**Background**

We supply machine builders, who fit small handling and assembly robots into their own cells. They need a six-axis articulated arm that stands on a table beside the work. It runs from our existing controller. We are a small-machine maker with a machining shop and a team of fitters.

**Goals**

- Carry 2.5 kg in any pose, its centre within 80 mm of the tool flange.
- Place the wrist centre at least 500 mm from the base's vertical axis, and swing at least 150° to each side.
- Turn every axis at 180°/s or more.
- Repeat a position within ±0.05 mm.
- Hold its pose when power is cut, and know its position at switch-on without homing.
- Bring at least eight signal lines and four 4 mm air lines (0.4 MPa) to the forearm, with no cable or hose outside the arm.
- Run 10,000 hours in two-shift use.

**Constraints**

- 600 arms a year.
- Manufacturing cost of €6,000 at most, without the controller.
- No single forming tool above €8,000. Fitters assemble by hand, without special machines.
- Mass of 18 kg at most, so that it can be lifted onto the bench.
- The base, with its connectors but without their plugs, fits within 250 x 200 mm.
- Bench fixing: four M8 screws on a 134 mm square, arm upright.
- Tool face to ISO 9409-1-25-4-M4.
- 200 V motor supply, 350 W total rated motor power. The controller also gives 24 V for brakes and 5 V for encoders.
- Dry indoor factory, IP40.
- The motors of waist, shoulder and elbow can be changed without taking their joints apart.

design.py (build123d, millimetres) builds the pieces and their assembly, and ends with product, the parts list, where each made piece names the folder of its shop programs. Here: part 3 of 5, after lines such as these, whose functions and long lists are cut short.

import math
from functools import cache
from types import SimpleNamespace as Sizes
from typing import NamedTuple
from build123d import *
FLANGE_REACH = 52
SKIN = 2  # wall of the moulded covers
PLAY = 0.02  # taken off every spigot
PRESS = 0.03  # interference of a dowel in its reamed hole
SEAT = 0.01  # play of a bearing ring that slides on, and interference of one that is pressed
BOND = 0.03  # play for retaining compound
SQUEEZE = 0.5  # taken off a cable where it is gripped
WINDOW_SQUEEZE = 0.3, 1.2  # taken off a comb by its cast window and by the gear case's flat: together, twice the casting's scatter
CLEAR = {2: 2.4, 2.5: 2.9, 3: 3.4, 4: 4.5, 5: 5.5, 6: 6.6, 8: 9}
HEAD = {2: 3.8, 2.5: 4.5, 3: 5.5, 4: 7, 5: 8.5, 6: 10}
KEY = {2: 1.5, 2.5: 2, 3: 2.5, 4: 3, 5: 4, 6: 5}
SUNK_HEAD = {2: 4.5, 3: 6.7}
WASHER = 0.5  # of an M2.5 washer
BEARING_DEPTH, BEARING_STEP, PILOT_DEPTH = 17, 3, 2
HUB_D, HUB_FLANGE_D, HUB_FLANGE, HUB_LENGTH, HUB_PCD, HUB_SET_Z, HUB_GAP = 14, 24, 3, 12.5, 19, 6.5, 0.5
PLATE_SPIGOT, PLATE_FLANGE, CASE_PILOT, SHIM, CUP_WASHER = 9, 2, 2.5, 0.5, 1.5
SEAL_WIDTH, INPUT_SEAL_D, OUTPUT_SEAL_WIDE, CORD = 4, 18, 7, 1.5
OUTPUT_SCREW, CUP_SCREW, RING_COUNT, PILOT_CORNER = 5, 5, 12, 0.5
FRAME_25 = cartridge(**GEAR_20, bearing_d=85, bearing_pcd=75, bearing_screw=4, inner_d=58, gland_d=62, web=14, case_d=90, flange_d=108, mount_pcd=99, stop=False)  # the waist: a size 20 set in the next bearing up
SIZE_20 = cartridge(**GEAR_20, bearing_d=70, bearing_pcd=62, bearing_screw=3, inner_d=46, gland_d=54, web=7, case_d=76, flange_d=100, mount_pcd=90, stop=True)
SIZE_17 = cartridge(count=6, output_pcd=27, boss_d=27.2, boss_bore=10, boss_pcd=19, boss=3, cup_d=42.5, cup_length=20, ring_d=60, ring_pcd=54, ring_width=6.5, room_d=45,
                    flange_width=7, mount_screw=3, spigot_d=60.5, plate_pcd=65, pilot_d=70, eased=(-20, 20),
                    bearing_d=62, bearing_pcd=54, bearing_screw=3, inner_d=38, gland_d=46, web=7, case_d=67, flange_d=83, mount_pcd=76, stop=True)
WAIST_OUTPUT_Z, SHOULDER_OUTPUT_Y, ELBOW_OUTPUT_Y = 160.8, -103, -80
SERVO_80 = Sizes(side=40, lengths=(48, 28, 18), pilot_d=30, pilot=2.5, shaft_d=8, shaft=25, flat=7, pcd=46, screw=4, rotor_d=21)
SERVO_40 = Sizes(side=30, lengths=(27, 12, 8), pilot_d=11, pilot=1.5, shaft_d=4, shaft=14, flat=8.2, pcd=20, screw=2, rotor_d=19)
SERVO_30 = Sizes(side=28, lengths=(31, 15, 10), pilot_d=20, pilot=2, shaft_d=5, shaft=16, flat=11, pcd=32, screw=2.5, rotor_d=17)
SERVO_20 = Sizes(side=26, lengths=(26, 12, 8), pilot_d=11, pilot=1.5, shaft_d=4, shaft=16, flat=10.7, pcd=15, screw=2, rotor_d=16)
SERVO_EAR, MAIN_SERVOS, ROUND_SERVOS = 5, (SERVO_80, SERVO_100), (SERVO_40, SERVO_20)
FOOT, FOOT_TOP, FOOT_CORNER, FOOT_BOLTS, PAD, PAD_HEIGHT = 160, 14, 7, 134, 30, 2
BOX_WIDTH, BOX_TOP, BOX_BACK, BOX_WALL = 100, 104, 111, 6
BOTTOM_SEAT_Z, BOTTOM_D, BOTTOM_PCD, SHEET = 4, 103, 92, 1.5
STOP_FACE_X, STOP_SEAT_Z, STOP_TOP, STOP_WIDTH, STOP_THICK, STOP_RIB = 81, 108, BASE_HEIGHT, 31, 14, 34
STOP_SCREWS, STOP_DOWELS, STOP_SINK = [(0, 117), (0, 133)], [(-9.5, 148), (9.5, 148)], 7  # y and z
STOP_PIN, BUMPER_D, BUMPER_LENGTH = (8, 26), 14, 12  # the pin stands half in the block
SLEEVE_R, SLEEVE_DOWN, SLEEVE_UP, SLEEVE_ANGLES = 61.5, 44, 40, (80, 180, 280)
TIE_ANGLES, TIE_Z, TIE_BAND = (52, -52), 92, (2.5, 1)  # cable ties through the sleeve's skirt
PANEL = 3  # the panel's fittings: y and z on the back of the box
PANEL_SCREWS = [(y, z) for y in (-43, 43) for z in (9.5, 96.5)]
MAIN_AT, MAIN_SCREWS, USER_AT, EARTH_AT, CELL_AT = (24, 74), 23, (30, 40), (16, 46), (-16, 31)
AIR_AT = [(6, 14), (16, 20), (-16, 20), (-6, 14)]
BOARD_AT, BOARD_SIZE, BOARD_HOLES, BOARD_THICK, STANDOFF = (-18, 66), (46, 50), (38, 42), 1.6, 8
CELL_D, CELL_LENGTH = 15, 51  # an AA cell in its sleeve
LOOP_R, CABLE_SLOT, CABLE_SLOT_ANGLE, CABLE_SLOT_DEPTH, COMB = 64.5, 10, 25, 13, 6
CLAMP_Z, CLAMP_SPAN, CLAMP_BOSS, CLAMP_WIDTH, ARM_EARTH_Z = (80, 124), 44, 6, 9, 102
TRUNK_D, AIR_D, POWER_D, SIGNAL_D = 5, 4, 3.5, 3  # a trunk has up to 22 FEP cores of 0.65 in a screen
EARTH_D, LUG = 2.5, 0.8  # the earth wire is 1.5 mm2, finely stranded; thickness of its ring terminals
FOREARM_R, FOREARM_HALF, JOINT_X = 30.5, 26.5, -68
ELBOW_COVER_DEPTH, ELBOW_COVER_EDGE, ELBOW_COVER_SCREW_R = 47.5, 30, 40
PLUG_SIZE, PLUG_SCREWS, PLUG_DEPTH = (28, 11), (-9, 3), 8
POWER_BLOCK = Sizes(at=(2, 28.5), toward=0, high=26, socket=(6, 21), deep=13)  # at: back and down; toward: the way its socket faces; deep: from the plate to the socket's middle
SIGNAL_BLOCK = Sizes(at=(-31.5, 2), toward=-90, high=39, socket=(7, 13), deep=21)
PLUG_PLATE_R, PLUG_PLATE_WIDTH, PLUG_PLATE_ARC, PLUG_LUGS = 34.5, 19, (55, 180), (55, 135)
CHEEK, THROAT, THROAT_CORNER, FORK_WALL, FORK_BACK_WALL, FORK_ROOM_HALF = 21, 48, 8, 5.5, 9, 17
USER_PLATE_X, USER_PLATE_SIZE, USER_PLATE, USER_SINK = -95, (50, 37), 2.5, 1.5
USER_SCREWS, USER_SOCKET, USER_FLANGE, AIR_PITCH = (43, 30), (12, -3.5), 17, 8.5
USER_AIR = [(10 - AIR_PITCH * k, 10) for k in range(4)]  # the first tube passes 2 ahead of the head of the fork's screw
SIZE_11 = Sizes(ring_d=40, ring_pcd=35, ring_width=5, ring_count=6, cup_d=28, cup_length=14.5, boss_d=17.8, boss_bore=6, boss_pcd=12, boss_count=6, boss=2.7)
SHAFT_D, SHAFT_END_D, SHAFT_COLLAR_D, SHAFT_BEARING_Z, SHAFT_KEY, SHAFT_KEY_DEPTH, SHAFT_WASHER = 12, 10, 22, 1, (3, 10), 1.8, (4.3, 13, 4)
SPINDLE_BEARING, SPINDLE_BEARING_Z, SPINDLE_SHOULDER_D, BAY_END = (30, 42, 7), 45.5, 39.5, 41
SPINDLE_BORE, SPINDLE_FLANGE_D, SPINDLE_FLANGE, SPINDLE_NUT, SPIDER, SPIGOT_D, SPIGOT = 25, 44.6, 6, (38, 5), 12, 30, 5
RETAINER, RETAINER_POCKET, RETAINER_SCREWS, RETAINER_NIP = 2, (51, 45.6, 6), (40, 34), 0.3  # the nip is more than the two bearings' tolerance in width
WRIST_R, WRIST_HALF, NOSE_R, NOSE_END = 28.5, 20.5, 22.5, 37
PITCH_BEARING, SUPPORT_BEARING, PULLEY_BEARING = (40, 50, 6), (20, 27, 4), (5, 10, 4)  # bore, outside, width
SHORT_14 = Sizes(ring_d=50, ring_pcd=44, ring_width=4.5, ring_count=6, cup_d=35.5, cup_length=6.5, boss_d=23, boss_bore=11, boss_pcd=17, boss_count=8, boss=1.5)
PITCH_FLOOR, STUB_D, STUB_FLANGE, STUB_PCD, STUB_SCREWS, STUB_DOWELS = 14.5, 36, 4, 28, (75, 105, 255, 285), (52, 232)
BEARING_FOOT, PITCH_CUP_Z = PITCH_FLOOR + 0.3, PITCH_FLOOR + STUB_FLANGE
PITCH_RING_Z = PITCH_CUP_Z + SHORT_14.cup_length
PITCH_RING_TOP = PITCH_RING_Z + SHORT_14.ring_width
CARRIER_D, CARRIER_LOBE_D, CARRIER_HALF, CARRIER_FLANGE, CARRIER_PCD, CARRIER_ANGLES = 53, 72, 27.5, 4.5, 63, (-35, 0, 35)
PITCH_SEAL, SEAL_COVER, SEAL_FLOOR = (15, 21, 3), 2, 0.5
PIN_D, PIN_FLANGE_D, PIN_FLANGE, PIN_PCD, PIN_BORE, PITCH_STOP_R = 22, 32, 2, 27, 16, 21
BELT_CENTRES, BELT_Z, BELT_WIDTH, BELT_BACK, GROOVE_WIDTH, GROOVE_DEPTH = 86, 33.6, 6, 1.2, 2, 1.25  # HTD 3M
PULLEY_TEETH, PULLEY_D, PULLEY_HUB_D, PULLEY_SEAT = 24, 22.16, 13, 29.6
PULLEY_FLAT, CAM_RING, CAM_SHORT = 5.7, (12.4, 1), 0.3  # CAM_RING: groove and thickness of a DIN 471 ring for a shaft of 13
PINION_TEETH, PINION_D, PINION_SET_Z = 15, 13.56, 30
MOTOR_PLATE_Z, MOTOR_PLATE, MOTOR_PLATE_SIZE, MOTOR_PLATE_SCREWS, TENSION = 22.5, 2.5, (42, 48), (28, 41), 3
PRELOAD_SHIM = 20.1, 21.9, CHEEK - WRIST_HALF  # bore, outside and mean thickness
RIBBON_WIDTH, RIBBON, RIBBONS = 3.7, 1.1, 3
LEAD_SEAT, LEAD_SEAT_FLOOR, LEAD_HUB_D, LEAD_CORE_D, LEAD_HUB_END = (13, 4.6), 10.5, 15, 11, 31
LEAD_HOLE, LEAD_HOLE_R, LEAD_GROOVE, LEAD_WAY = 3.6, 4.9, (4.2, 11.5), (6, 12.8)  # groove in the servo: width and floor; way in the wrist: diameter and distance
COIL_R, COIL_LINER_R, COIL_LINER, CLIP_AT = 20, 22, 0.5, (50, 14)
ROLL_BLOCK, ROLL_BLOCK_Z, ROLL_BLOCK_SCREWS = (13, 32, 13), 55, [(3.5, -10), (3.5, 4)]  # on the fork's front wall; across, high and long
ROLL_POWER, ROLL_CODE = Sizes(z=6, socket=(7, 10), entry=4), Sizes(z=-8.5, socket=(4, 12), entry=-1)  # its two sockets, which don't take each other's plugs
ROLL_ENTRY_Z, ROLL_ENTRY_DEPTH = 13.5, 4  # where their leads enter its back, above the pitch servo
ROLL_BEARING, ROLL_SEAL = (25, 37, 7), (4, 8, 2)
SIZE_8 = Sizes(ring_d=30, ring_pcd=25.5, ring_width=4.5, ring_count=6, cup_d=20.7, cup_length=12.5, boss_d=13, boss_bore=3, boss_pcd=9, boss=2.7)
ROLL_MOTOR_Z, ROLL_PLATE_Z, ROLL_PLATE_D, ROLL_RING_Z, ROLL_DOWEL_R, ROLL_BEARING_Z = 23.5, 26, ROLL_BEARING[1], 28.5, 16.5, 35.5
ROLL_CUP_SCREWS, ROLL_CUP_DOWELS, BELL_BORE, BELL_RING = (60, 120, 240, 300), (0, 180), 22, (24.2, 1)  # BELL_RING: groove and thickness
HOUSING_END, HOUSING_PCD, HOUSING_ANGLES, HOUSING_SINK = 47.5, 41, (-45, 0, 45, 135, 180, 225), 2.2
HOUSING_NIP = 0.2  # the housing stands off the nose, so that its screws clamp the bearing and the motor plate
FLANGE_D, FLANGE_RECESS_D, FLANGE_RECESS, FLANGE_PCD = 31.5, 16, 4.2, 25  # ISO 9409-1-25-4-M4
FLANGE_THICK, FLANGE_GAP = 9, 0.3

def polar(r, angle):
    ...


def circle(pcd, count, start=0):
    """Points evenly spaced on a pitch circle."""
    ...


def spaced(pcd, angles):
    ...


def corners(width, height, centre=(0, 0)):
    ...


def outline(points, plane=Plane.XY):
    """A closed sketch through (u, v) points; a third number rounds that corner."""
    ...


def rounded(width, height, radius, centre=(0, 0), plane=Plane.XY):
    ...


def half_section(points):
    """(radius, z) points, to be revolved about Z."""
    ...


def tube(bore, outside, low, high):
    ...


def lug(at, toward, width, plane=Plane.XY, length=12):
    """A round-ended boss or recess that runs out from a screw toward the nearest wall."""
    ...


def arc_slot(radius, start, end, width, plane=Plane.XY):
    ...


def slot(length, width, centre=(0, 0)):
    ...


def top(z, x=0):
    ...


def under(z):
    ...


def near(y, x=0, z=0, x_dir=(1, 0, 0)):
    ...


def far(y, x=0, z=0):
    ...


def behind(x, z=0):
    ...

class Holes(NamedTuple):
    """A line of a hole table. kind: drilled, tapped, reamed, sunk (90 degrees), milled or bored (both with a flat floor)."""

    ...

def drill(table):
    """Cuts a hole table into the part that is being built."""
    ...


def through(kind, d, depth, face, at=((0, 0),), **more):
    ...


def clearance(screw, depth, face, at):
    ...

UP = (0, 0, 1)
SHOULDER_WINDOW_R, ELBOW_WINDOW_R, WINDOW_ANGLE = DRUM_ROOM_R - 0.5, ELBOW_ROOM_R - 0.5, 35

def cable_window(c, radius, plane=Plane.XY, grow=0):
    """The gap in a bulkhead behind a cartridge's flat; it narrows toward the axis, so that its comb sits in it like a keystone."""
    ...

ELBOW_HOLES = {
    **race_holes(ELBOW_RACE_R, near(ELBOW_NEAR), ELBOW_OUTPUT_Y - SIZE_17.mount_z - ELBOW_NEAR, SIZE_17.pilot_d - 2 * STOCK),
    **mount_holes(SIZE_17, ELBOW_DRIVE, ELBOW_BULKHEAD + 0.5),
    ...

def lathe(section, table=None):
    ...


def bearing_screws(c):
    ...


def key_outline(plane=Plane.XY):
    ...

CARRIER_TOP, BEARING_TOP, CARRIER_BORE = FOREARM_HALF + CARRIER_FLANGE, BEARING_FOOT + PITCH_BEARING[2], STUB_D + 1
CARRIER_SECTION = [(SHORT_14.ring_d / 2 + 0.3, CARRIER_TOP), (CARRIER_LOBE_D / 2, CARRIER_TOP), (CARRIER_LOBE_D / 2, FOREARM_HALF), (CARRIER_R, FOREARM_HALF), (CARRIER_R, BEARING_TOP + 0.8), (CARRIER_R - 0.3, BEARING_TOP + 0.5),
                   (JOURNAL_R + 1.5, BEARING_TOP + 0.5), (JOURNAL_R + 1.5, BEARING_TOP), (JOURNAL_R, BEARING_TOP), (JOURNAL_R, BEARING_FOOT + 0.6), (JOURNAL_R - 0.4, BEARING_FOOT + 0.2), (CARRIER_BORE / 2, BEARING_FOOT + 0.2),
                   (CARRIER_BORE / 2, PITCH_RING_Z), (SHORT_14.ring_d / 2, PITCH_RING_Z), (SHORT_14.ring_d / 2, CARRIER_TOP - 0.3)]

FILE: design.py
CARRIER_HOLES = {
    "ring": through("tapped", 3, PITCH_RING_Z - BEARING_TOP, top(PITCH_RING_Z), circle(SHORT_14.ring_pcd, SHORT_14.ring_count)),
    "screws": clearance(3, CARRIER_FLANGE, top(CARRIER_TOP), spaced(CARRIER_PCD, CARRIER_ANGLES)),
    "heads": Holes("sunk", SUNK_HEAD[3], 0, top(CARRIER_TOP), spaced(CARRIER_PCD, CARRIER_ANGLES)),
}


def make_pitch_carrier():
    """Holds the pitch bearing's inner ring and the rigid ring in the far cheek; its flange is cut back to a lobe behind them."""
    with BuildPart() as carrier:
        add(lathe(CARRIER_SECTION, CARRIER_HOLES))
        extrude(lug((0, 0), 0, 2 * CARRIER_HALF, top(PITCH_FLOOR), CARRIER_LOBE_D), CARRIER_TOP, UP, mode=Mode.INTERSECT)
    return carrier.part


STUB_R, STUB_NECK_R, BEARINGS_END = PULLEY_BEARING[0] / 2 - 0.003, 4, PULLEY_SEAT + 2 * PULLEY_BEARING[2]
STUB_END, STUB_PILOT_R, STUB_PILOT_TOP = BEARINGS_END - 0.2, (SHORT_14.boss_bore - PLAY) / 2, PITCH_CUP_Z + SHORT_14.boss - 0.2
STUB_SECTION = [(0, STUB_END), (STUB_R - 0.3, STUB_END), (STUB_R, STUB_END - 0.3), (STUB_R, PULLEY_SEAT), (3.1, PULLEY_SEAT), (3.1, PULLEY_SEAT - 0.5), (STUB_NECK_R, PULLEY_SEAT - 0.5), (STUB_NECK_R, STUB_PILOT_TOP),
                (STUB_PILOT_R - 0.3, STUB_PILOT_TOP), (STUB_PILOT_R, STUB_PILOT_TOP - 0.3), (STUB_PILOT_R, PITCH_CUP_Z), (STUB_D / 2, PITCH_CUP_Z), (STUB_D / 2, PITCH_FLOOR + 0.3), (STUB_D / 2 - 0.3, PITCH_FLOOR), (0, PITCH_FLOOR)]
STUB_HOLES = {
    "cup": through("tapped", 3, STUB_FLANGE, under(PITCH_FLOOR), circle(SHORT_14.boss_pcd, SHORT_14.boss_count)),
    "dowels": through("reamed", 3 - PRESS, STUB_FLANGE, under(PITCH_FLOOR), spaced(STUB_PCD, [-a for a in STUB_DOWELS])),
    "screws": clearance(3, STUB_FLANGE, under(PITCH_FLOOR), spaced(STUB_PCD, STUB_SCREWS)),
    "heads": Holes("sunk", SUNK_HEAD[3], 0, top(PITCH_CUP_Z), spaced(STUB_PCD, STUB_SCREWS)),
    "end": Holes("tapped", 2.5, 6.2, top(STUB_END)),
}


def make_stub_axle():
    """Dowelled and screwed to the wrist body, it takes the pitch cup's eight screws in steel, and carries the pulley."""
    return lathe(STUB_SECTION, STUB_HOLES)


PULLEY_BORE_R, PULLEY_HUB_R, PULLEY_NECK_R = (PULLEY_BEARING[1] + BOND) / 2, (PULLEY_HUB_D - PLAY) / 2, PITCH_SEAL[0] / 2
TEETH_FOOT, PULLEY_TOP = BELT_Z - 0.2, BELT_Z + BELT_WIDTH + 0.2
CAM_SEAT, CAM_GROOVE, PULLEY_END = PITCH_RING_TOP - CAM_SHORT, PITCH_RING_Z - CAM_RING[1] - 0.1, PITCH_RING_Z - 2
PULLEY_SECTION = [(PULLEY_BORE_R + 0.3, PULLEY_TOP), (PULLEY_D / 2, PULLEY_TOP), (PULLEY_D / 2, TEETH_FOOT), (PULLEY_NECK_R, TEETH_FOOT), (PULLEY_NECK_R, CAM_SEAT + 0.6), (PULLEY_NECK_R - 0.3, CAM_SEAT), (PULLEY_HUB_R, CAM_SEAT),
                  (PULLEY_HUB_R, PITCH_RING_Z), (CAM_RING[0] / 2, PITCH_RING_Z), (CAM_RING[0] / 2, CAM_GROOVE), (PULLEY_HUB_R, CAM_GROOVE), (PULLEY_HUB_R, PULLEY_END + 0.3), (PULLEY_HUB_R - 0.3, PULLEY_END),
                  (STUB_NECK_R + 0.5, PULLEY_END), (STUB_NECK_R + 0.5, PULLEY_SEAT), (PULLEY_BORE_R, PULLEY_SEAT), (PULLEY_BORE_R, PULLEY_TOP - 0.3)]


def belt_grooves(d, teeth, low, high):
    """Cuts the round-bottomed grooves of a 3 mm toothed belt into the pulley that is being built."""
    groove = Solid.extrude(lug((d / 2 - GROOVE_DEPTH + GROOVE_WIDTH / 2, 0), 0, GROOVE_WIDTH, top(low), 1), (0, 0, high - low))
    with PolarLocations(0, teeth):
        add(groove, mode=Mode.SUBTRACT)


def make_pitch_pulley():
    """Toothed pulley and cam shaft in one: the seal runs on its neck, a flat drives the cam, and a ring holds that to the shoulder."""
    with BuildPart() as pulley:
        revolve(half_section(PULLEY_SECTION))
        extrude(outline(corners(4, PULLEY_HUB_D, (PULLEY_FLAT + 2, 0)), top(PULLEY_END)), CAM_SEAT - PULLEY_END, UP, mode=Mode.SUBTRACT)
        belt_grooves(PULLEY_D, PULLEY_TEETH, TEETH_FOOT, PULLEY_TOP)
    return pulley.part


PITCH_SEAL_Z, SEAL_COVER_TOP, SEAL_COVER_R = PITCH_RING_TOP + SEAL_FLOOR, PITCH_RING_TOP + SEAL_COVER, (SHORT_14.ring_d - PLAY) / 2
SEAL_BOSS_TOP, SEAL_SEAT_R = PITCH_SEAL_Z + PITCH_SEAL[2], PITCH_SEAL[1] / 2
SEAL_COVER_SECTION = [(SEAL_SEAT_R + 0.3, SEAL_BOSS_TOP), (SEAL_SEAT_R + 2, SEAL_BOSS_TOP), (SEAL_SEAT_R + 2, SEAL_COVER_TOP), (SEAL_COVER_R, SEAL_COVER_TOP), (SEAL_COVER_R, PITCH_RING_TOP + 0.3), (SEAL_COVER_R - 0.3, PITCH_RING_TOP),
                      (PULLEY_NECK_R + 1, PITCH_RING_TOP), (PULLEY_NECK_R + 1, PITCH_SEAL_Z), (SEAL_SEAT_R, PITCH_SEAL_Z), (SEAL_SEAT_R, SEAL_BOSS_TOP - 0.3)]
SEAL_COVER_HOLES = {"screws": clearance(3, SEAL_COVER, top(SEAL_COVER_TOP), CARRIER_HOLES["ring"].at), "heads": Holes("sunk", SUNK_HEAD[3], 0, top(SEAL_COVER_TOP), CARRIER_HOLES["ring"].at)}


def make_pitch_seal_cover():
    """Shuts the pitch gear's grease room toward the belt; it lies on the rigid ring in liquid gasket."""
    return lathe(SEAL_COVER_SECTION, SEAL_COVER_HOLES)


PIN_FOOT = WRIST_HALF - SUPPORT_BEARING[2]
HOLLOW_PIN_SECTION = [(PIN_BORE / 2 + 1.5, FOREARM_HALF), (PIN_FLANGE_D / 2, FOREARM_HALF), (PIN_FLANGE_D / 2, FOREARM_HALF - PIN_FLANGE), ((PIN_D - PLAY) / 2, FOREARM_HALF - PIN_FLANGE), ((PIN_D - PLAY) / 2, CHEEK + 0.2),
                      (PIN_D / 2 - 0.2, CHEEK), ((SUPPORT_BEARING[0] - SEAT) / 2, CHEEK), ((SUPPORT_BEARING[0] - SEAT) / 2, PIN_FOOT + 0.4), (SUPPORT_BEARING[0] / 2 - 0.4, PIN_FOOT), (PIN_BORE / 2, PIN_FOOT), (PIN_BORE / 2, FOREARM_HALF - 1.5)]
HOLLOW_PIN_HOLES = {"screws": clearance(2, PIN_FLANGE, top(FOREARM_HALF), circle(PIN_PCD, 3, 60)), "heads": Holes("sunk", SUNK_HEAD[2], 0, top(FOREARM_HALF), circle(PIN_PCD, 3, 60))}


def make_hollow_pin():
    """Carries the wrist's support bearing, and preloads it through the shim; the lead hub turns in it."""
    return lathe(HOLLOW_PIN_SECTION, HOLLOW_PIN_HOLES)


ROLL_R, ROLL_BOSS_R, ROLL_SEAL_Z = (ROLL_PLATE_D - PLAY) / 2, 9.5, ROLL_MOTOR_Z + SERVO_20.pilot
ROLL_RING_R = SIZE_8.ring_d / 2
ROLL_PLATE_SECTION = [(ROLL_R - 2, ROLL_BEARING_Z), (ROLL_R - 0.2, ROLL_BEARING_Z), (ROLL_R, ROLL_BEARING_Z - 0.2), (ROLL_R, ROLL_PLATE_Z + 0.3), (ROLL_R - 0.3, ROLL_PLATE_Z),
                      (ROLL_BOSS_R, ROLL_PLATE_Z), (ROLL_BOSS_R, ROLL_MOTOR_Z), (SERVO_20.pilot_d / 2 + 0.3, ROLL_MOTOR_Z), (SERVO_20.pilot_d / 2, ROLL_MOTOR_Z + 0.3), (SERVO_20.pilot_d / 2, ROLL_SEAL_Z),
                      (ROLL_SEAL[1] / 2 + 0.3, ROLL_SEAL_Z), (ROLL_SEAL[1] / 2, ROLL_SEAL_Z + 0.3), (ROLL_SEAL[1] / 2, ROLL_SEAL_Z + ROLL_SEAL[2]), (3, ROLL_SEAL_Z + ROLL_SEAL[2]), (3, ROLL_RING_Z),
                      (ROLL_RING_R, ROLL_RING_Z), (ROLL_RING_R, ROLL_BEARING_Z - 0.7), (ROLL_RING_R + 0.3, ROLL_BEARING_Z - 0.4), (ROLL_R - 2, ROLL_BEARING_Z - 0.4)]
ROLL_RING_SCREWS = circle(SIZE_8.ring_pcd, SIZE_8.ring_count, 30)
ROLL_PLATE_HOLES = {
    "ring": clearance(2, ROLL_RING_Z - ROLL_PLATE_Z, under(ROLL_PLATE_Z), ROLL_RING_SCREWS),
    "ring heads": Holes("sunk", SUNK_HEAD[2], 0, under(ROLL_PLATE_Z), ROLL_RING_SCREWS),
    "motor": clearance(2, ROLL_RING_Z - ROLL_MOTOR_Z, top(ROLL_RING_Z), circle(SERVO_20.pcd, 2)),
    "motor heads": Holes("sunk", SUNK_HEAD[2], 0, top(ROLL_RING_Z), circle(SERVO_20.pcd, 2)),
    "dowel": Holes("drilled", 2.1, 3, under(ROLL_PLATE_Z), [(ROLL_DOWEL_R, 0)]),
}


def make_roll_plate():
    """A cup that holds the roll gear's grease, and carries its servo, shaft seal and rigid ring; its rim lies under the bearing in liquid gasket."""
    return lathe(ROLL_PLATE_SECTION, ROLL_PLATE_HOLES)


ROLL_BEARING_END, ROLL_SEAT_R, HOUSING_FOOT = ROLL_BEARING_Z + ROLL_BEARING[2], (ROLL_BEARING[1] + SEAT) / 2, NOSE_END + HOUSING_NIP
HOUSING_SECTION = [(FLANGE_D / 2 + FLANGE_GAP, HOUSING_END), (NOSE_R - 0.5, HOUSING_END), (NOSE_R, HOUSING_END - 0.5), (NOSE_R, HOUSING_FOOT), (ROLL_SEAT_R + 0.3, HOUSING_FOOT), (ROLL_SEAT_R, HOUSING_FOOT + 0.3),
                   (ROLL_SEAT_R, ROLL_BEARING_END), (FLANGE_D / 2 + FLANGE_GAP, ROLL_BEARING_END)]
HOUSING_HOLES = {"heads": Holes("milled", 4.3, HOUSING_SINK, top(HOUSING_END), spaced(HOUSING_PCD, HOUSING_ANGLES)),
                 "screws": clearance(2, HOUSING_END - HOUSING_SINK - NOSE_END, top(HOUSING_END - HOUSING_SINK), spaced(HOUSING_PCD, HOUSING_ANGLES))}


def make_output_housing():
    return lathe(HOUSING_SECTION, HOUSING_HOLES)


ROLL_RING_TOP, RECESS_FLOOR, FLANGE_BACK = ROLL_RING_Z + SIZE_8.ring_width, FLANGE_REACH - FLANGE_RECESS, FLANGE_REACH - FLANGE_THICK
ROLL_CUP_Z, BELL_R, BELL_GROOVE, BELL_END = ROLL_RING_TOP + SIZE_8.cup_length, (ROLL_BEARING[0] + SEAT) / 2, ROLL_BEARING_Z - BELL_RING[1] - 0.1, ROLL_RING_TOP + 0.5
FLANGE_SECTION = [(0, RECESS_FLOOR), (FLANGE_RECESS_D / 2, RECESS_FLOOR), (FLANGE_RECESS_D / 2, FLANGE_REACH - 0.4), (FLANGE_RECESS_D / 2 + 0.4, FLANGE_REACH), (FLANGE_D / 2 - 0.5, FLANGE_REACH),
                  (FLANGE_D / 2, FLANGE_REACH - 0.5), (FLANGE_D / 2, FLANGE_BACK + 0.3), (FLANGE_D / 2 - 0.3, FLANGE_BACK), (BELL_R + 2, FLANGE_BACK), (BELL_R + 2, ROLL_BEARING_END),
                  (BELL_R, ROLL_BEARING_END), (BELL_R, ROLL_BEARING_Z), (BELL_RING[0] / 2, ROLL_BEARING_Z), (BELL_RING[0] / 2, BELL_GROOVE), (BELL_R, BELL_GROOVE), (BELL_R, BELL_END + 0.3), (BELL_R - 0.3, BELL_END),
                  (BELL_BORE / 2, BELL_END), (BELL_BORE / 2, ROLL_CUP_Z - 1), ((SIZE_8.boss_d + PLAY) / 2 + 0.3, ROLL_CUP_Z - 1), ((SIZE_8.boss_d + PLAY) / 2, ROLL_CUP_Z - 0.7), ((SIZE_8.boss_d + PLAY) / 2, ROLL_CUP_Z), (0, ROLL_CUP_Z)]
FLANGE_HOLES = {
    "tool": Holes("tapped", 4, 5, top(FLANGE_REACH), circle(FLANGE_PCD, 4, 45)),
    "pin": Holes("reamed", 4, 4, top(FLANGE_REACH), [(FLANGE_PCD / 2, 0)]),
    "cup": through("tapped", 2, RECESS_FLOOR - ROLL_CUP_Z, top(RECESS_FLOOR), spaced(SIZE_8.boss_pcd, ROLL_CUP_SCREWS)),
    "cup dowels": through("reamed", 2 + BOND, RECESS_FLOOR - ROLL_CUP_Z, top(RECESS_FLOOR), spaced(SIZE_8.boss_pcd, ROLL_CUP_DOWELS)),
}


def make_tool_flange():
    """Its face is ISO 9409-1-25-4-M4; the bell behind it is pressed into the bearing, and stands round the cup."""
    return lathe(FLANGE_SECTION, FLANGE_HOLES)


STOP_BLOCK_HOLES = {
    "heads": Holes("milled", HEAD[6] + 1, STOP_SINK, top(STOP_THICK), STOP_SCREWS),
    "screws": clearance(6, STOP_THICK - STOP_SINK, top(STOP_THICK - STOP_SINK), STOP_SCREWS),
    "dowels": through("reamed", 6, STOP_THICK, top(STOP_THICK), STOP_DOWELS),
    "pin": Holes("reamed", STOP_PIN[0] - PRESS, STOP_PIN[1] / 2, far(STOP_TOP, 0, STOP_THICK / 2)),
}


def stop_block_outline(plane=Plane.XY):
    return outline(corners(STOP_WIDTH, STOP_TOP - STOP_SEAT_Z - 0.5, (0, (STOP_TOP + STOP_SEAT_Z + 0.5) / 2)), plane)


def make_stop_block():
    """Carries the pin whose bumper the turret's lug meets from either side. A blow of 5 kN puts 5 kN on each dowel."""
    with BuildPart() as block:
        extrude(stop_block_outline(), STOP_THICK, UP)
        drill(STOP_BLOCK_HOLES)
    return block.part


# ================================================================ laser-cut pieces: an outline with its cut holes, then the drilled ones
def blank(edge, *cuts):
    """A flat outline less its cut holes, given as (diameter, points) or as sketches."""
    with BuildSketch() as flat:
        add(edge)
        for cut in cuts:
            if isinstance(cut, tuple):
                with Locations(cut[1]):
                    Circle(cut[0] / 2, mode=Mode.SUBTRACT)
            else:
                add(cut, mode=Mode.SUBTRACT)
    return flat.face()


def disc(d):
    return Face(Wire.make_circle(d / 2))


def plate(flat, thickness, table=None):
    with BuildPart() as piece:
        extrude(flat, thickness, UP)
        drill(table or {})
    return piece.part


def bottom_plate_blank():
    return blank(disc(BOTTOM_D), (CLEAR[3], circle(BOTTOM_PCD, 4, 45)))


def make_bottom_plate():
    """Closes the tower from below."""
    return plate(bottom_plate_blank(), SHEET)


def panel_blank():
    return blank(rounded(BOX_WIDTH - 2, BOX_TOP - PAD_HEIGHT - 2, 3, (0, (BOX_TOP + PAD_HEIGHT) / 2)), (CLEAR[3], PANEL_SCREWS), (4, [EARTH_AT]), (24.4, [MAIN_AT]), (4.2, corners(*BOARD_HOLES, BOARD_AT)))


PANEL_HOLES = {"main": through("tapped", 3, PANEL, top(PANEL), corners(MAIN_SCREWS, MAIN_SCREWS, MAIN_AT)), "clip": through("tapped", 3, PANEL, top(PANEL), [CELL_AT]),
               "air": through("tapped", 5, PANEL, top(PANEL), AIR_AT), "user": through("tapped", 12, PANEL, top(PANEL), [USER_AT])}


def make_connector_panel():
    """The back of the connector box."""
    return plate(panel_blank(), PANEL, PANEL_HOLES)


def user_plate_blank():
    return blank(rounded(*USER_PLATE_SIZE, 3.5), (CLEAR[2.5], corners(*USER_SCREWS)))


USER_PLATE_HOLES = {"air": through("tapped", 5, USER_PLATE, top(USER_PLATE), USER_AIR), "user": through("tapped", 12, USER_PLATE, top(USER_PLATE), [USER_SOCKET])}


def make_user_plate():
    return plate(user_plate_blank(), USER_PLATE, USER_PLATE_HOLES)


def shim_blank():
    return blank(rounded(SERVO_80.side + 2, SERVO_80.side + 2, 5), (SERVO_80.pilot_d + 0.4, [(0, 0)]), (CLEAR[4], circle(SERVO_80.pcd, 2, 45)))


def make_motor_shim():
    """Sets the depth of the shaft's end, and so the cam's, in the cup."""
    return plate(shim_blank(), SHIM)


def retainer_blank():
    height, width, corner = RETAINER_POCKET
    return blank(rounded(height - 0.6, width - 0.6, corner), (SPINDLE_SHOULDER_D, [(0, 0)]), (CLEAR[3], corners(*RETAINER_SCREWS)))


def make_bearing_retainer():
    """Clamps the outer rings of the spindle's bearings; its screws are reached past the spindle's flange."""
    return plate(retainer_blank(), RETAINER)


def block_place(block):
    """On the plug plate, in the frame of the motor cover's seat; the block's socket faces along its +x."""
    return Location((*block.at, 0), block.toward)


PLUG_PLATE_SCREWS = [tuple((block_place(block) * Pos(x, 0)).position)[:2] for block in (POWER_BLOCK, SIGNAL_BLOCK) for x in PLUG_SCREWS]


def plug_plate_blank():
    well = lug(polar(ELBOW_COVER_SCREW_R, 90), 90, 11.5)  # room for one of the motor cover's screws
    return blank(arc_slot(PLUG_PLATE_R, *PLUG_PLATE_ARC, PLUG_PLATE_WIDTH), well, (CLEAR[3], ELBOW_HOLES["plug plate"].at + PLUG_PLATE_SCREWS))


def make_plug_plate():
    """Comes out with both blocks, which frees the elbow's servo."""
    return plate(plug_plate_blank(), SHEET)


def preload_shim_blank():
    return blank(disc(PRELOAD_SHIM[1]), (PRELOAD_SHIM[0], [(0, 0)]))


def make_preload_shim():
    """Takes the end float out of the pitch bearings. It is cut in steps of 0.05 from 0.3 to 1.2, and picked 0.1 thicker than the measured gap,
    so that the cheeks, which give 1 mm to 830 N, press both bearings with 60 to 100 N. Drawn at the mean gap."""
    return plate(preload_shim_blank(), PRELOAD_SHIM[2])


def coil_liner_blank():
    tail = outline([(0, CLIP_AT[1] - 4), (CLIP_AT[0] + 4, CLIP_AT[1] - 4, 2), (CLIP_AT[0] + 4, COIL_LINER_R, 2), (0, COIL_LINER_R)])
    edge = (disc(2 * COIL_LINER_R) + tail).face()
    nook = [v for v in edge.vertices() if abs(v.Y - tail.bounding_box().min.Y) < 0.01 and v.X < COIL_LINER_R]
    return blank(edge.fillet_2d(4, nook), (PIN_BORE, [(0, 0)]), (CLEAR[2], [CLIP_AT]))


def make_coil_liner():
    """The roll servo's coil slides on it, over the hollow pin's seam and screws; the ribbons have 1 of play between it and the side cover."""
    return plate(coil_liner_blank(), COIL_LINER)


def pitch_plate_blank():
    slots = [slot(TENSION, CLEAR[3], p) for p in corners(*MOTOR_PLATE_SCREWS)]
    return blank(rounded(*MOTOR_PLATE_SIZE, 3.5), (SERVO_30.pilot_d + 0.3, [(0, 0)]), (CLEAR[2.5], circle(SERVO_30.pcd, 4, 45)), *slots)


def make_pitch_motor_plate():
    """Slides in its slots to tension the belt."""
    return plate(pitch_plate_blank(), MOTOR_PLATE)


def cup_washer_blank(c):
    return blank(disc(c.boss_d), (CLEAR[CUP_SCREW], circle(c.boss_pcd, c.count)))


def make_cup_washer(c):
    """As wide as a cup's boss, it keeps the screws' heads off the diaphragm."""
    return plate(cup_washer_blank(c), CUP_WASHER)


# The lines that cross the joints, in the order in which their loops nest at the waist; the leads of the shoulder servo end in the turret
EARTH, TRUNK, LEAD, INNER_AIR, OUTER_AIR = range(5)
LINE_D = EARTH_D, TRUNK_D, POWER_D, AIR_D, AIR_D
# Where a bulkhead's comb holds each line, and its mirror image: out from the axis, and across the gear case's flat
SHOULDER_NOTCHES = {EARTH: (42.5, 0), TRUNK: (42.1, 5.7), INNER_AIR: (47.5, 12), OUTER_AIR: (45.6, 18)}
ELBOW_NOTCHES = {EARTH: (35, 0), INNER_AIR: (38.2, 4.6), TRUNK: (36.8, 10.6), OUTER_AIR: (34.8, 16.6)}


def exit_angle(side, line):
    """Where a line comes up through the turret's floor."""
    return side * 5.5 * line


def comb_blank():
    notches = {exit_angle(side, line): SIGNAL_D if (side, line) == (-1, LEAD) else d for side in (1, -1) for line, d in enumerate(LINE_D)}
    return blank(arc_slot(LOOP_R, -CABLE_SLOT_ANGLE, CABLE_SLOT_ANGLE, CABLE_SLOT + 1), *[lug(polar(LOOP_R, a), a, d - SQUEEZE) for a, d in notches.items()])


def make_cable_comb():
    """Rubber grommet and grip for the nine lines in the turret's slot, which squeezes it by a tenth."""
    return plate(comb_blank(), COMB)


def window_comb_blank(c, radius, notches):
    """Its notches open toward the gear case."""
    cuts = [lug((x, across), 180, LINE_D[line] - SQUEEZE) for line, (x, y) in notches.items() for across in sorted({-y, y})]
    case = split(disc(c.pilot_d), behind(c.flat_x - WINDOW_SQUEEZE[1]), Keep.BOTTOM)
    return blank(cable_window(c, radius, grow=WINDOW_SQUEEZE[0]), case, *cuts)


def shoulder_comb_blank():
    return window_comb_blank(SIZE_20, SHOULDER_WINDOW_R, SHOULDER_NOTCHES)


def make_shoulder_comb():
    """Rubber grip for the fixed end of the shoulder's loops. It is clipped over the lines once their plugs have passed the window, and pushed in from the motor's side,
    where the window and the gear case's flat squeeze it."""
    return plate(shoulder_comb_blank(), COMB)


def elbow_comb_blank():
    return window_comb_blank(SIZE_17, ELBOW_WINDOW_R, ELBOW_NOTCHES)


def make_elbow_comb():
    """The same for the elbow's loops."""
    return plate(elbow_comb_blank(), COMB)


def cable_clamp_blank():
    return blank(slot(CLAMP_SPAN, CLAMP_WIDTH), (CLEAR[3], spaced(CLAMP_SPAN, (0, 180))))


def make_cable_clamp():
    """Holds the harness down in the upper arm."""
    return plate(cable_clamp_blank(), SHEET)


def make_backup_board():
    """The bare board."""
    return plate(blank(rounded(*BOARD_SIZE, 2), (3.2, corners(*BOARD_HOLES))), BOARD_THICK)


# ================================================================ printed pieces
COIL_FLOOR = FOREARM_HALF + COIL_LINER
LEAD_HUB_SEAT = LEAD_SEAT_FLOOR + 16  # of its screw's head


def make_lead_hub():
    """Screwed to the roll servo, it carries the ribbons through the hollow pin and holds the inner end of their coil; heights as on the cable side.

    The ribbons are laid in through its slit; there they are split into single cores, which turn on edge round its core."""
    foot, wall = SERVO_20.side / 2 + 0.2, LEAD_HOLE / 2 - LEAD_HOLE_R
    with BuildPart() as hub:
        extrude(keyed(LEAD_SEAT[0] - 0.3, LEAD_SEAT[1] - 0.3, top(LEAD_SEAT_FLOOR)), foot - LEAD_SEAT_FLOOR, UP)
        revolve(half_section([(0, foot), (LEAD_HUB_D / 2 - 0.5, foot), (LEAD_HUB_D / 2, foot + 0.5), (LEAD_HUB_D / 2, COIL_FLOOR), (LEAD_CORE_D / 2, COIL_FLOOR), (LEAD_CORE_D / 2, LEAD_HUB_END), (0, LEAD_HUB_END)]))
        extrude(outline(corners(RIBBON + 0.2, 4, (0, -LEAD_HUB_D / 2)), top(foot)), LEAD_HUB_END - foot, UP, mode=Mode.SUBTRACT)
        extrude(outline(corners(LEAD_HUB_D, 4, (0, wall - 2)), top(COIL_FLOOR)), LEAD_HUB_END - COIL_FLOOR, UP, mode=Mode.SUBTRACT)
        drill({"ribbons": through("drilled", LEAD_HOLE, COIL_FLOOR - foot, top(COIL_FLOOR), [(0, -LEAD_HOLE_R)]),
               "head": Holes("milled", HEAD[2] + 0.6, LEAD_HUB_END - LEAD_HUB_SEAT, top(LEAD_HUB_END)), "screw": clearance(2, LEAD_HUB_SEAT - LEAD_SEAT_FLOOR, top(LEAD_HUB_SEAT), [(0, 0)])})
    return hub.part


LEAD_CLIP, LEAD_LANE = RIBBON_WIDTH + 0.7, COIL_R - CLIP_AT[1]


def make_lead_clip():
    """A bridge on the coil liner's tail, which grips the three ribbons on edge."""
    with BuildPart() as clip:
        extrude(rounded(7, LEAD_LANE + 6.5, 1, (0, (LEAD_LANE - 0.5) / 2)), LEAD_CLIP)
        extrude(outline(corners(8, RIBBONS * RIBBON - 0.3, (0, LEAD_LANE))), RIBBON_WIDTH - 0.2, mode=Mode.SUBTRACT)
        drill({"screw": clearance(2, LEAD_CLIP, top(LEAD_CLIP), [(0, 0)]), "head": Holes("sunk", SUNK_HEAD[2], 0, top(LEAD_CLIP))})
    return clip.part


# ================================================================ bought: servos
def servo_parts(s):
    """Heights of a servo's joints: back of the motor, of the brake and of the encoder."""
    motor, brake, encoder = s.lengths
    return -motor, -motor - brake, -motor - brake - encoder


def servo_section(s, z):
    """Round for the two roll servos; square with flutes for the screws on the main ones."""
    if s in ROUND_SERVOS:
        return disc(s.side).moved(top(z).location)
    flutes = [(9, circle(s.pcd, 4, 45)), (9, circle(s.pcd + 6, 4, 45))] if s.screw == 4 else []
    return blank(rounded(s.side, s.side, 3), *flutes).moved(top(z).location)

def servo_threads(s):
    return Holes("tapped", s.screw, 5.5 if s is SERVO_40 else 4.5, top(0), circle(s.pcd, 2) if s is SERVO_20 else circle(s.pcd, 4, 45))


SOCKET = (7, 12, 12)  # keyed socket on a main servo's side: height, width, length
SHAFT_THREAD = Holes("tapped", 3, 7, top(SERVO_80.shaft))
LEAD_SEAT_FACE = near(-LEAD_SEAT_FLOOR, 0, -ROLL_MOTOR_Z)  # on the pitch axis
LEAD_SEAT_THREAD = Holes("tapped", 2, 4.5, LEAD_SEAT_FACE)


def socket_at(s, z):
    """Adds a socket on the servo's +y side; it can be turned, so that its plug goes in from +x or -x."""
    with Locations((0, s.side / 2 + SOCKET[0] / 2 - 0.5, z)):
        Box(SOCKET[1], SOCKET[0] + 1, SOCKET[2])


def keyed(width, height, plane):
    """A plug's or socket's outline, with one corner cut off."""
    x, y = width / 2, height / 2
    return outline([(x - 1.5, y), (-x, y), (-x, -y), (x, -y), (x, y - 1.5)], plane)


PITCH_SOCKET = 5  # how far the pitch servo's sockets stand out toward the elbow
TWIST_BOX, TWIST_SOCKET_ANGLE, TWIST_CODE, TWIST_POWER = (11.5, 8, 9), 135, (17.8, (3.6, 6)), (22.5, (4.4, 6.4))  # on the forearm's servo; a socket's radius and size


def pitch_socket(x, z, width, height):
    """Adds a socket to the pitch servo."""
    extrude(outline(corners(width + 2, height + 2), behind(x - 2, z)), PITCH_SOCKET + 2, (1, 0, 0))
    extrude(keyed(width, height, behind(x + 1, z)), PITCH_SOCKET, (1, 0, 0), mode=Mode.SUBTRACT)


def make_servo_stator(s):
    motor, _, _ = servo_parts(s)
    shaft, room = s.shaft_d / 2 + 0.02, s.rotor_d / 2 + 0.4
    with BuildPart() as stator:
        extrude(servo_section(s, motor), -motor, UP)
        if s in MAIN_SERVOS:
            extrude(rounded(s.side, s.side, 3), -SERVO_EAR)
            drill({"ears": clearance(4, SERVO_EAR, top(0), circle(s.pcd, 2, 45))})
            socket_at(s, motor + SOCKET[2] / 2)
        elif s is SERVO_30:
            drill({"face": servo_threads(s)})
            pitch_socket(s.side / 2, motor + 6, 10, 6)
        elif s is SERVO_40:  # both its sockets lie in one box, and face the gear
            drill({"face": servo_threads(s)})
            mouth = top(motor + TWIST_BOX[2]).rotated((0, 0, TWIST_SOCKET_ANGLE))
            extrude(outline(corners(*TWIST_BOX[:2], (s.side / 2 + TWIST_BOX[0] / 2 - 1, 0)), mouth), -TWIST_BOX[2])
            for r, size in (TWIST_CODE, TWIST_POWER):
                extrude(keyed(*size, mouth.shift_origin(mouth.from_local_coords((r, 0)))), -PITCH_SOCKET, mode=Mode.SUBTRACT)
        else:  # the roll servo has no socket, only a keyed seat for the lead hub
            extrude(keyed(*LEAD_SEAT, LEAD_SEAT_FACE), 5, (0, -1, 0), mode=Mode.SUBTRACT)
            drill({"face": servo_threads(s), "hub": LEAD_SEAT_THREAD})
        revolve(tube(s.shaft_d, s.pilot_d - PLAY, 0, s.pilot))
        revolve(half_section([(0, s.pilot), (shaft, s.pilot), (shaft, -6), (room, -6), (room, motor + 4), (shaft, motor + 4), (shaft, motor), (0, motor)]), mode=Mode.SUBTRACT)
    return stator.part


def make_servo_rotor(s):
    """Shaft with its flat, magnets, brake disc and code disc; the main servos' has a tapped end."""
    motor, brake, _ = servo_parts(s)
    r, magnets, lining, code = s.shaft_d / 2 - 0.005, s.rotor_d / 2, s.side * 0.36, s.side * 0.28
    with BuildPart() as rotor:
        revolve(half_section([(0, s.shaft), (r - 0.3, s.shaft), (r, s.shaft - 0.3), (r, -6.05), (magnets, -6.05), (magnets, motor + 4.05), (r, motor + 4.05), (r, motor - 3), (lining, motor - 3), (lining, motor - 5),
                              (r, motor - 5), (r, brake - 1.5), (code, brake - 1.5), (code, brake - 2.5), (0, brake - 2.5)]))
        extrude(outline(corners(4, s.shaft_d, (s.shaft_d * 7 / 16 + 2, 0)), top(s.shaft - s.flat)), s.flat, mode=Mode.SUBTRACT)
        if s in MAIN_SERVOS:
            drill({"end": SHAFT_THREAD})
    return rotor.part


def make_servo_brake(s):
    motor, brake, _ = servo_parts(s)
    shaft, room = s.shaft_d / 2 + 0.5, s.side * 0.36 + 0.5
    with BuildPart() as body:
        extrude(servo_section(s, brake), motor - brake, UP)
        revolve(half_section([(0, motor), (shaft, motor), (shaft, motor - 2.8), (room, motor - 2.8), (room, motor - 5.2), (shaft, motor - 5.2), (shaft, brake), (0, brake)]), mode=Mode.SUBTRACT)
        if s is SERVO_20:  # the ribbons are potted in this groove
            extrude(outline(corners(LEAD_GROOVE[0], 4, (0, -LEAD_GROOVE[1] - 2)), top(brake)), motor - brake, UP, mode=Mode.SUBTRACT)
    return body.part


def make_servo_encoder(s):
    _, brake, end = servo_parts(s)
    r, room = s.side / 2 - 2, s.side * 0.28 + 1
    with BuildPart() as cap:
        revolve(half_section([(room, brake), (r, brake), (r, end, 2), (0, end), (0, brake - 4), (room, brake - 4)]))
        if s in MAIN_SERVOS:
            with Locations((0, r + 2, brake - 8)):
                Box(SOCKET[1], 8, 8)
        elif s is SERVO_30:
            pitch_socket(r, brake - 5, 8, 4)
    return cap.part


# ================================================================ bought: strain wave sets and bearings
# Cams and cups are drawn round, and teeth, balls and rollers are left out
CUP_WALL = 0.5


def rigid_ring_holes(c, points):
    """The smallest ring is tapped, as its screws come from behind."""
    return through("tapped", 2, c.ring_width, top(0), points) if c is SIZE_8 else clearance(2.5 if c is SIZE_11 else 3, c.ring_width, top(0), points)


def make_rigid_ring(c, screws):
    """z = 0 is the face toward the cup's bottom."""
    return lathe([(c.cup_d / 2 + 0.05, 0), (c.ring_d / 2 - 0.3, 0), ((c.ring_d - PLAY) / 2, -0.3), ((c.ring_d - PLAY) / 2, -c.ring_width), (c.cup_d / 2 + 0.05, -c.ring_width)], {"screws": rigid_ring_holes(c, screws)})


def make_flexible_cup(c, screw, holes, short=0, dowels=()):
    """z = 0 is the outside of its boss, and it opens toward -z."""
    r, rim = c.cup_d / 2, short - c.cup_length - c.ring_width
    return lathe([(c.boss_bore / 2, 0), (c.boss_d / 2, 0), (c.boss_d / 2, CUP_WALL - c.boss), (r, CUP_WALL - c.boss), (r, rim), (r - CUP_WALL, rim), (r - CUP_WALL, -c.boss), (c.boss_bore / 2, -c.boss)],
                 {"screws": clearance(screw, c.boss, top(0), holes)} | ({"dowels": through("reamed", screw + SEAT, c.boss, top(0), dowels)} if dowels else {}))


CAM_WEB = 3


def make_wave_generator(c, bore, width, screwed=False):
    """The oval cam inside its thin ball bearing; z = 0 is its face toward the motor."""
    r, race = c.cup_d / 2 - CUP_WALL - 0.05, c.cup_d * 0.1
    dish = [(HUB_FLANGE_D / 2 + 0.3, width), (HUB_FLANGE_D / 2 + 0.3, CAM_WEB), (bore / 2, CAM_WEB)] if screwed else [(bore / 2, width)]
    with BuildPart() as cam:
        revolve(half_section([(bore / 2, 0), (r, 0), (r, width), (r - race * 0.2, width), (r - race * 0.2, width - 0.6), (r - race, width - 0.6), (r - race, width), *dish]))
        if screwed:
            drill({"screws": clearance(2.5, CAM_WEB, top(CAM_WEB), circle(HUB_PCD, 3, 60))})
    return cam.part


ROLL_HUB_D = 8


def hub_thread(s):
    return through("tapped", 2, ROLL_HUB_D / 2 - 1, behind(ROLL_HUB_D / 2, s.flat - 2))


def make_wrist_wave_generator(c, bore, flat, s=None):
    """Its bore has a flat for the shaft's. On a servo s it stops where that flat ends, and has a hub with a set screw."""
    width = c.ring_width - CAM_SHORT
    with BuildPart() as cam:
        add(make_wave_generator(c, bore, width))
        extrude(outline(corners(1, bore, (flat + PLAY / 2 + 0.5, 0))), width)
        if s:
            revolve(tube(bore, ROLL_HUB_D, width, s.flat))
            drill({"set screw": hub_thread(s)})
    return cam.part


def make_servo_cam(c, s):
    return make_wrist_wave_generator(c, s.shaft_d + PLAY, s.shaft_d * 7 / 16, s)


def race(r, z, size, gap):
    """The V of a crossed roller bearing's track, from its upper to its lower edge."""
    return [(r + gap, z + size), (r + size + gap, z), (r + gap, z - size)]


def inner_ring_holes(c):
    return {"link": Holes("tapped", OUTPUT_SCREW, 7.5, top(0), circle(c.output_pcd, c.count, 180 / c.count)),
            "cup": Holes("tapped", CUP_SCREW, 7, under(-BEARING_DEPTH), circle(c.boss_pcd, c.count)),
            "dowel": Holes("reamed", 3 - PRESS, 5, top(0), [(c.output_pcd / 2, 0)])}


def make_output_inner_ring(c):
    r, spigot = (c.inner_d - PLAY) / 2, (c.boss_bore - PLAY) / 2
    return lathe([(0, 0), (r - 0.6, 0), (r, -0.6), *race(r, -12, 2.5, 0), (r, -BEARING_DEPTH), (spigot, -BEARING_DEPTH), (spigot, -BEARING_DEPTH - 2), (0, -BEARING_DEPTH - 2)], inner_ring_holes(c))


BEARING_SINK = 4.2


def make_output_outer_ring(c):
    """It has only its screw holes; the waist's are counterbored."""
    r, seal, outside = c.inner_d / 2, (c.inner_d + OUTPUT_SEAL_WIDE) / 2, (c.bearing_d - PLAY) / 2
    heads = {} if c.stop else {"heads": Holes("milled", HEAD[c.bearing_screw] + 0.4, BEARING_SINK, top(-BEARING_STEP), bearing_screws(c))}
    return lathe([(outside, -BEARING_DEPTH), (outside, -BEARING_STEP), (seal, -BEARING_STEP), (seal, -BEARING_STEP - SEAL_WIDTH), (r + 0.03, -BEARING_STEP - SEAL_WIDTH), *race(r, -12, 2.5, 0.03), (r + 0.03, -BEARING_DEPTH)],
                 heads | {"screws": clearance(c.bearing_screw, BEARING_DEPTH - BEARING_STEP, top(-BEARING_STEP), bearing_screws(c))})


def make_inner_ring(bore, outside, width):
    r = bore / 2 + (outside - bore) * 0.16
    return lathe([(bore / 2, 0), (bore / 2, width), (r, width), *race(r, width / 2, width / 4, 0), (r, 0)])


def make_outer_ring(bore, outside, width):
    r, relief = bore / 2 + (outside - bore) * 0.16, bore / 2 + (outside - bore) * 0.38
    return lathe([(outside / 2, 0), (outside / 2, width), (relief, width), (relief, width * 0.8), (r + 0.03, width * 0.8), *race(r, width / 2, width / 4, 0.03), (r + 0.03, width * 0.2), (relief, width * 0.2), (relief, 0)])


def make_lip_seal(bore, outside, width=SEAL_WIDTH):
    """z = 0 is its open side, toward the grease."""
    wall = width / 4
    r, lip = outside / 2 + 0.1 * wall, bore / 2 - 0.2 * wall  # its rim and its lip are drawn as they are before fitting
    return lathe([(r, 0), (r, width), (lip + 0.6 * wall, width), (lip, 1.4 * wall), (lip, 0.8 * wall), (lip + wall, 0.8 * wall), (lip + 1.5 * wall, width - wall), (r - wall, width - wall), (r - wall, 0)])


def make_o_ring(bore):
    with BuildPart() as ring:
        Torus((bore + CORD) / 2, CORD / 2)
    return ring.part


def make_motor_pulley():
    """Flanged, with a set screw on the shaft's flat; heights as on the belt side."""
    r, low, high, shaft = PINION_D / 2, BELT_Z - 0.2, BELT_Z + BELT_WIDTH + 0.2, SERVO_30.shaft_d / 2
    with BuildPart() as pulley:
        revolve(half_section([(shaft, PINION_SET_Z - 2.5), (6, PINION_SET_Z - 2.5), (6, low - 0.8), (8.5, low - 0.8), (8.5, low), (r, low), (r, high), (8.5, high), (8.5, high + 0.8), (shaft, high + 0.8)]))
        belt_grooves(PINION_D, PINION_TEETH, low, high)
        drill({"set screw": PINION_THREAD})
    return pulley.part


PINION_THREAD = through("tapped", 3, 4.5, behind(6, PINION_SET_Z))


def make_belt():
    """The back of a 3 mm toothed belt round both pulleys; its teeth are left out"""
    def loop(grow):
        big, small = PULLEY_D / 2 + grow, PINION_D / 2 + grow
        angle = math.degrees(math.acos((big - small) / BELT_CENTRES))
        (ax, ay), (bx, by) = polar(big, angle), polar(small, angle)
        bx += BELT_CENTRES
        return Face(Wire([Edge.make_three_point_arc((ax, ay), (-big, 0), (ax, -ay)), Edge.make_line((ax, -ay), (bx, -by)),
                          Edge.make_three_point_arc((bx, -by), (BELT_CENTRES + small, 0), (bx, by)), Edge.make_line((bx, by), (ax, ay))]))
    return plate(blank(loop(BELT_BACK), loop(0.01)), BELT_WIDTH)


# ================================================================ bought: connectors and fittings; z = 0 is the panel's outer face
def make_main_connector():
    """Flanged round socket for the controller's cable."""
    with BuildPart() as socket:
        extrude(rounded(30, 30, 3), 2.5)
        revolve(half_section([(0, -12), (12, -12), (12, 0), (12.5, 0), (12.5, 16), (11, 16), (11, 6), (0, 6)]))
        with Locations((0, 11, 11)):
            Box(2, 2, 10)
        drill({"screws": clearance(3, 2.5, top(2.5), corners(MAIN_SCREWS, MAIN_SCREWS))})
    return socket.part


def make_user_connector():
    with BuildPart() as socket:
        revolve(half_section([(0, -9), (5, -9), (5, -4), (6, -4), (6, 6), (4, 6), (4, 3), (0, 3)]))
        extrude(rounded(USER_FLANGE, USER_FLANGE, 1.5), 2)
    return socket.part


def make_dust_cap():
    return lathe([(6, 2), (7, 2), (7, 7.5, 0.8), (0, 7.5), (0, 6), (6, 6)])


def make_air_fitting():
    """Screws into an M5 hole: M3 port outside, barb for a 4 mm tube inside."""
    return lathe([(0.9, -9), (1.3, -9), (1.7, -7), (1.3, -7), (1.3, -4), (2.5, -4), (2.5, 0), (3.1, 0), (3.1, 1.5), (1.5, 1.5), (1.5, -2), (0.9, -2)])


PLUG_THREADS = Holes("tapped", 3, 5, top(0), [(x, 0) for x in PLUG_SCREWS])


def make_plug_block(block):
    """The branch leads are moulded in; its one socket, keyed and latching, takes a trunk."""
    with BuildPart() as body:
        extrude(rounded(*PLUG_SIZE, 1), -block.high)
        extrude(keyed(*block.socket, behind(PLUG_SIZE[0] / 2, -block.deep)), PLUG_DEPTH, (-1, 0, 0), mode=Mode.SUBTRACT)
        drill({"inserts": PLUG_THREADS})
    return body.part


ROLL_BLOCK_THREADS, ROLL_SOCKET_DEPTH = Holes("tapped", 3, 5.5, under(0), [(y, -z) for y, z in ROLL_BLOCK_SCREWS]), 6


def make_roll_block():
    """Ends the roll servo's two branch leads, in a socket for power and one for the encoder, which face the side cover.

    The leads' crimp contacts latch into it from behind, once they have passed the spindle; z = 0 is the fork's wall."""
    with BuildPart() as body:
        extrude(rounded(*ROLL_BLOCK[:2], 1), ROLL_BLOCK[2])
        for port in (ROLL_POWER, ROLL_CODE):
            extrude(keyed(*port.socket, Plane((-ROLL_BLOCK[0] / 2, port.z, ROLL_BLOCK[2] / 2), UP, (-1, 0, 0))), ROLL_SOCKET_DEPTH, (1, 0, 0), mode=Mode.SUBTRACT)
        drill({"inserts": ROLL_BLOCK_THREADS, "leads": Holes("bored", SIGNAL_D, ROLL_ENTRY_DEPTH, top(ROLL_BLOCK[2]), [(port.entry, ROLL_ENTRY_Z) for port in (ROLL_POWER, ROLL_CODE)])})
    return body.part


def make_bumper():
    """A sleeve that is pushed onto the stop pin."""
    with BuildPart() as sleeve:
        revolve(tube(STOP_PIN[0] - 0.2, BUMPER_D, 0, BUMPER_LENGTH))
    return sleeve.part


def make_cell():
    with BuildPart() as cell:
        Cylinder(CELL_D / 2, CELL_LENGTH, rotation=(0, 90, 0))
    return cell.part


CLIP_FOOT, CLIP_FLOOR = 5.5, 2


def make_cell_clip():
    """Holds the backup cell on the panel."""
    centre = -CLIP_FOOT - CELL_D / 2
    with BuildPart() as clip:
        extrude(outline([(-5, 0), (5, 0), (8.8, centre + 3), (8.8, centre - 3), (6.8, centre - 5), (-6.8, centre - 5), (-8.8, centre - 3), (-8.8, centre + 3)], Plane.YZ), 6, both=True)
        with Locations((0, 0, centre)):
            Cylinder(CELL_D / 2, 14, rotation=(0, 90, 0), mode=Mode.SUBTRACT)
        drill({"screw": clearance(3, CLIP_FLOOR, top(0), [(0, 0)]), "head": Holes("milled", 6.2, CLIP_FOOT, top(-CLIP_FLOOR))})
    return clip.part


def make_earth_lug():
    """Ring terminal."""
    with BuildPart() as terminal:
        with BuildSketch():
            Circle(4)
            Rectangle(3.6, 10, align=(Align.CENTER, Align.MIN))
            Circle(2.15, mode=Mode.SUBTRACT)
        extrude(amount=LUG)
    return terminal.part


def make_cable_tie():
    """Round the sleeve's skirt and the fixed ends of one side's loops."""
    (width, band), low = TIE_BAND, WAIST_OUTPUT_Z + FRAME_25.flange_front - SLEEVE_DOWN
    inner, outer, high = SLEEVE_R - SKIN - 0.65, LOOP_R + TRUNK_D / 2 - SQUEEZE - 0.3, TIE_Z - band / 2
    with BuildPart() as tie:
        for grow, mode in ((band, Mode.ADD), (0, Mode.SUBTRACT)):
            bend = TRUNK_D / 2 + grow
            extrude(outline([(inner - grow, low - grow), (outer + grow, low - grow, bend), (outer + grow, high + grow, bend), (inner - grow, high + grow)], Plane.XZ), width / 2, both=True, mode=mode)
        with Locations((inner - 1.8, 0, low + 2)):
            Box(2.6, 4.5, 4)
    return tie.part


def make_hole_plug():
    """Its four legs snap into an access hole in the fork's throat."""
    with BuildPart() as plug:
        revolve(half_section([(0, 0.6), (4.8, 0.6), (4.8, 0), (3.95, 0), (3.95, -FORK_WALL), (4.3, -FORK_WALL), (3.6, -FORK_WALL - 1.5), (3.1, -FORK_WALL - 1.5), (3.1, -0.4), (0, -0.4)]))
        for size in ((10, 2), (2, 10)):
            extrude(outline(corners(*size), top(-0.4)), FORK_WALL + 2, (0, 0, -1), mode=Mode.SUBTRACT)
    return plug.part


# ================================================================ bought: fasteners
def socket_head(d, section, height, depth):
    with BuildPart() as screw:
        revolve(half_section(section))
        with BuildSketch(top(height)):
            RegularPolygon(d / 2, 6, major_radius=False)
        extrude(amount=-depth, mode=Mode.SUBTRACT)
    return screw.part


def shank(d, length):
    return [(0, -length), (d * 0.38, -length), (d / 2, d * 0.12 - length)]


@cache
def make_cap_screw(d, length):
    return socket_head(KEY[d], [*shank(d, length), (d / 2, 0), (HEAD[d] / 2, 0), (HEAD[d] / 2, 0.9 * d), (HEAD[d] / 2 - 0.08 * d, d), (0, d)], d, 0.55 * d)


@cache
def make_button_screw(d, length):
    r, height = 0.95 * d, 0.55 * d
    return socket_head(d * 0.62, [*shank(d, length), (d / 2, 0), (r, 0), (r, 0.15 * height), (0.9 * r, 0.42 * height), (0.4 * r, height), (0, height)], height, 0.33 * d)


@cache
def make_sunk_screw(d, length):
    return socket_head(d * 0.65, [*shank(d, length), (d / 2, (d - SUNK_HEAD[d]) / 2), (SUNK_HEAD[d] / 2, 0), (0, 0)], 0, 0.45 * d)


@cache
def make_set_screw(d, length):
    return socket_head(d / 2, [*shank(d, length), (d / 2, 0), (0, 0)], 0, d / 2)


@cache
def make_dowel(d, length):
    end = d / 10
    return lathe([(0, 0), (d / 2 - end, 0), (d / 2, end), (d / 2, length - end), (d / 2 - end, length), (0, length)])


def make_standoff():
    return lathe([(1.5, 0), (2.1, 0), (2.1, STANDOFF), (1.5, STANDOFF)])


def make_washer():
    return plate(blank(disc(6), (2.7, [(0, 0)])), WASHER)


def make_retaining_ring(outside, thickness, gap):
    """A split ring, 2 wide, that springs into its groove."""
    return plate(blank(disc(outside), (outside - 4, [(0, 0)]), outline(corners(8, gap, (outside / 2, 0)))), thickness)


def make_spindle_nut():
    """A thin lock nut with four slots for a pin socket."""
    outside, width = SPINDLE_NUT
    with BuildPart() as nut:
        revolve(tube(SPINDLE_BEARING[0], outside, 0, width))
        with PolarLocations(outside / 2, 4):
            Box(3, 4, 2 * width, mode=Mode.SUBTRACT)
    return nut.part


def make_shaft_key():
    return plate(key_outline(), SHAFT_KEY[0])


def make_shaft_washer():
    bore, outside, thickness = SHAFT_WASHER
    return plate(blank(disc(outside), (bore, [(0, 0)])), thickness)
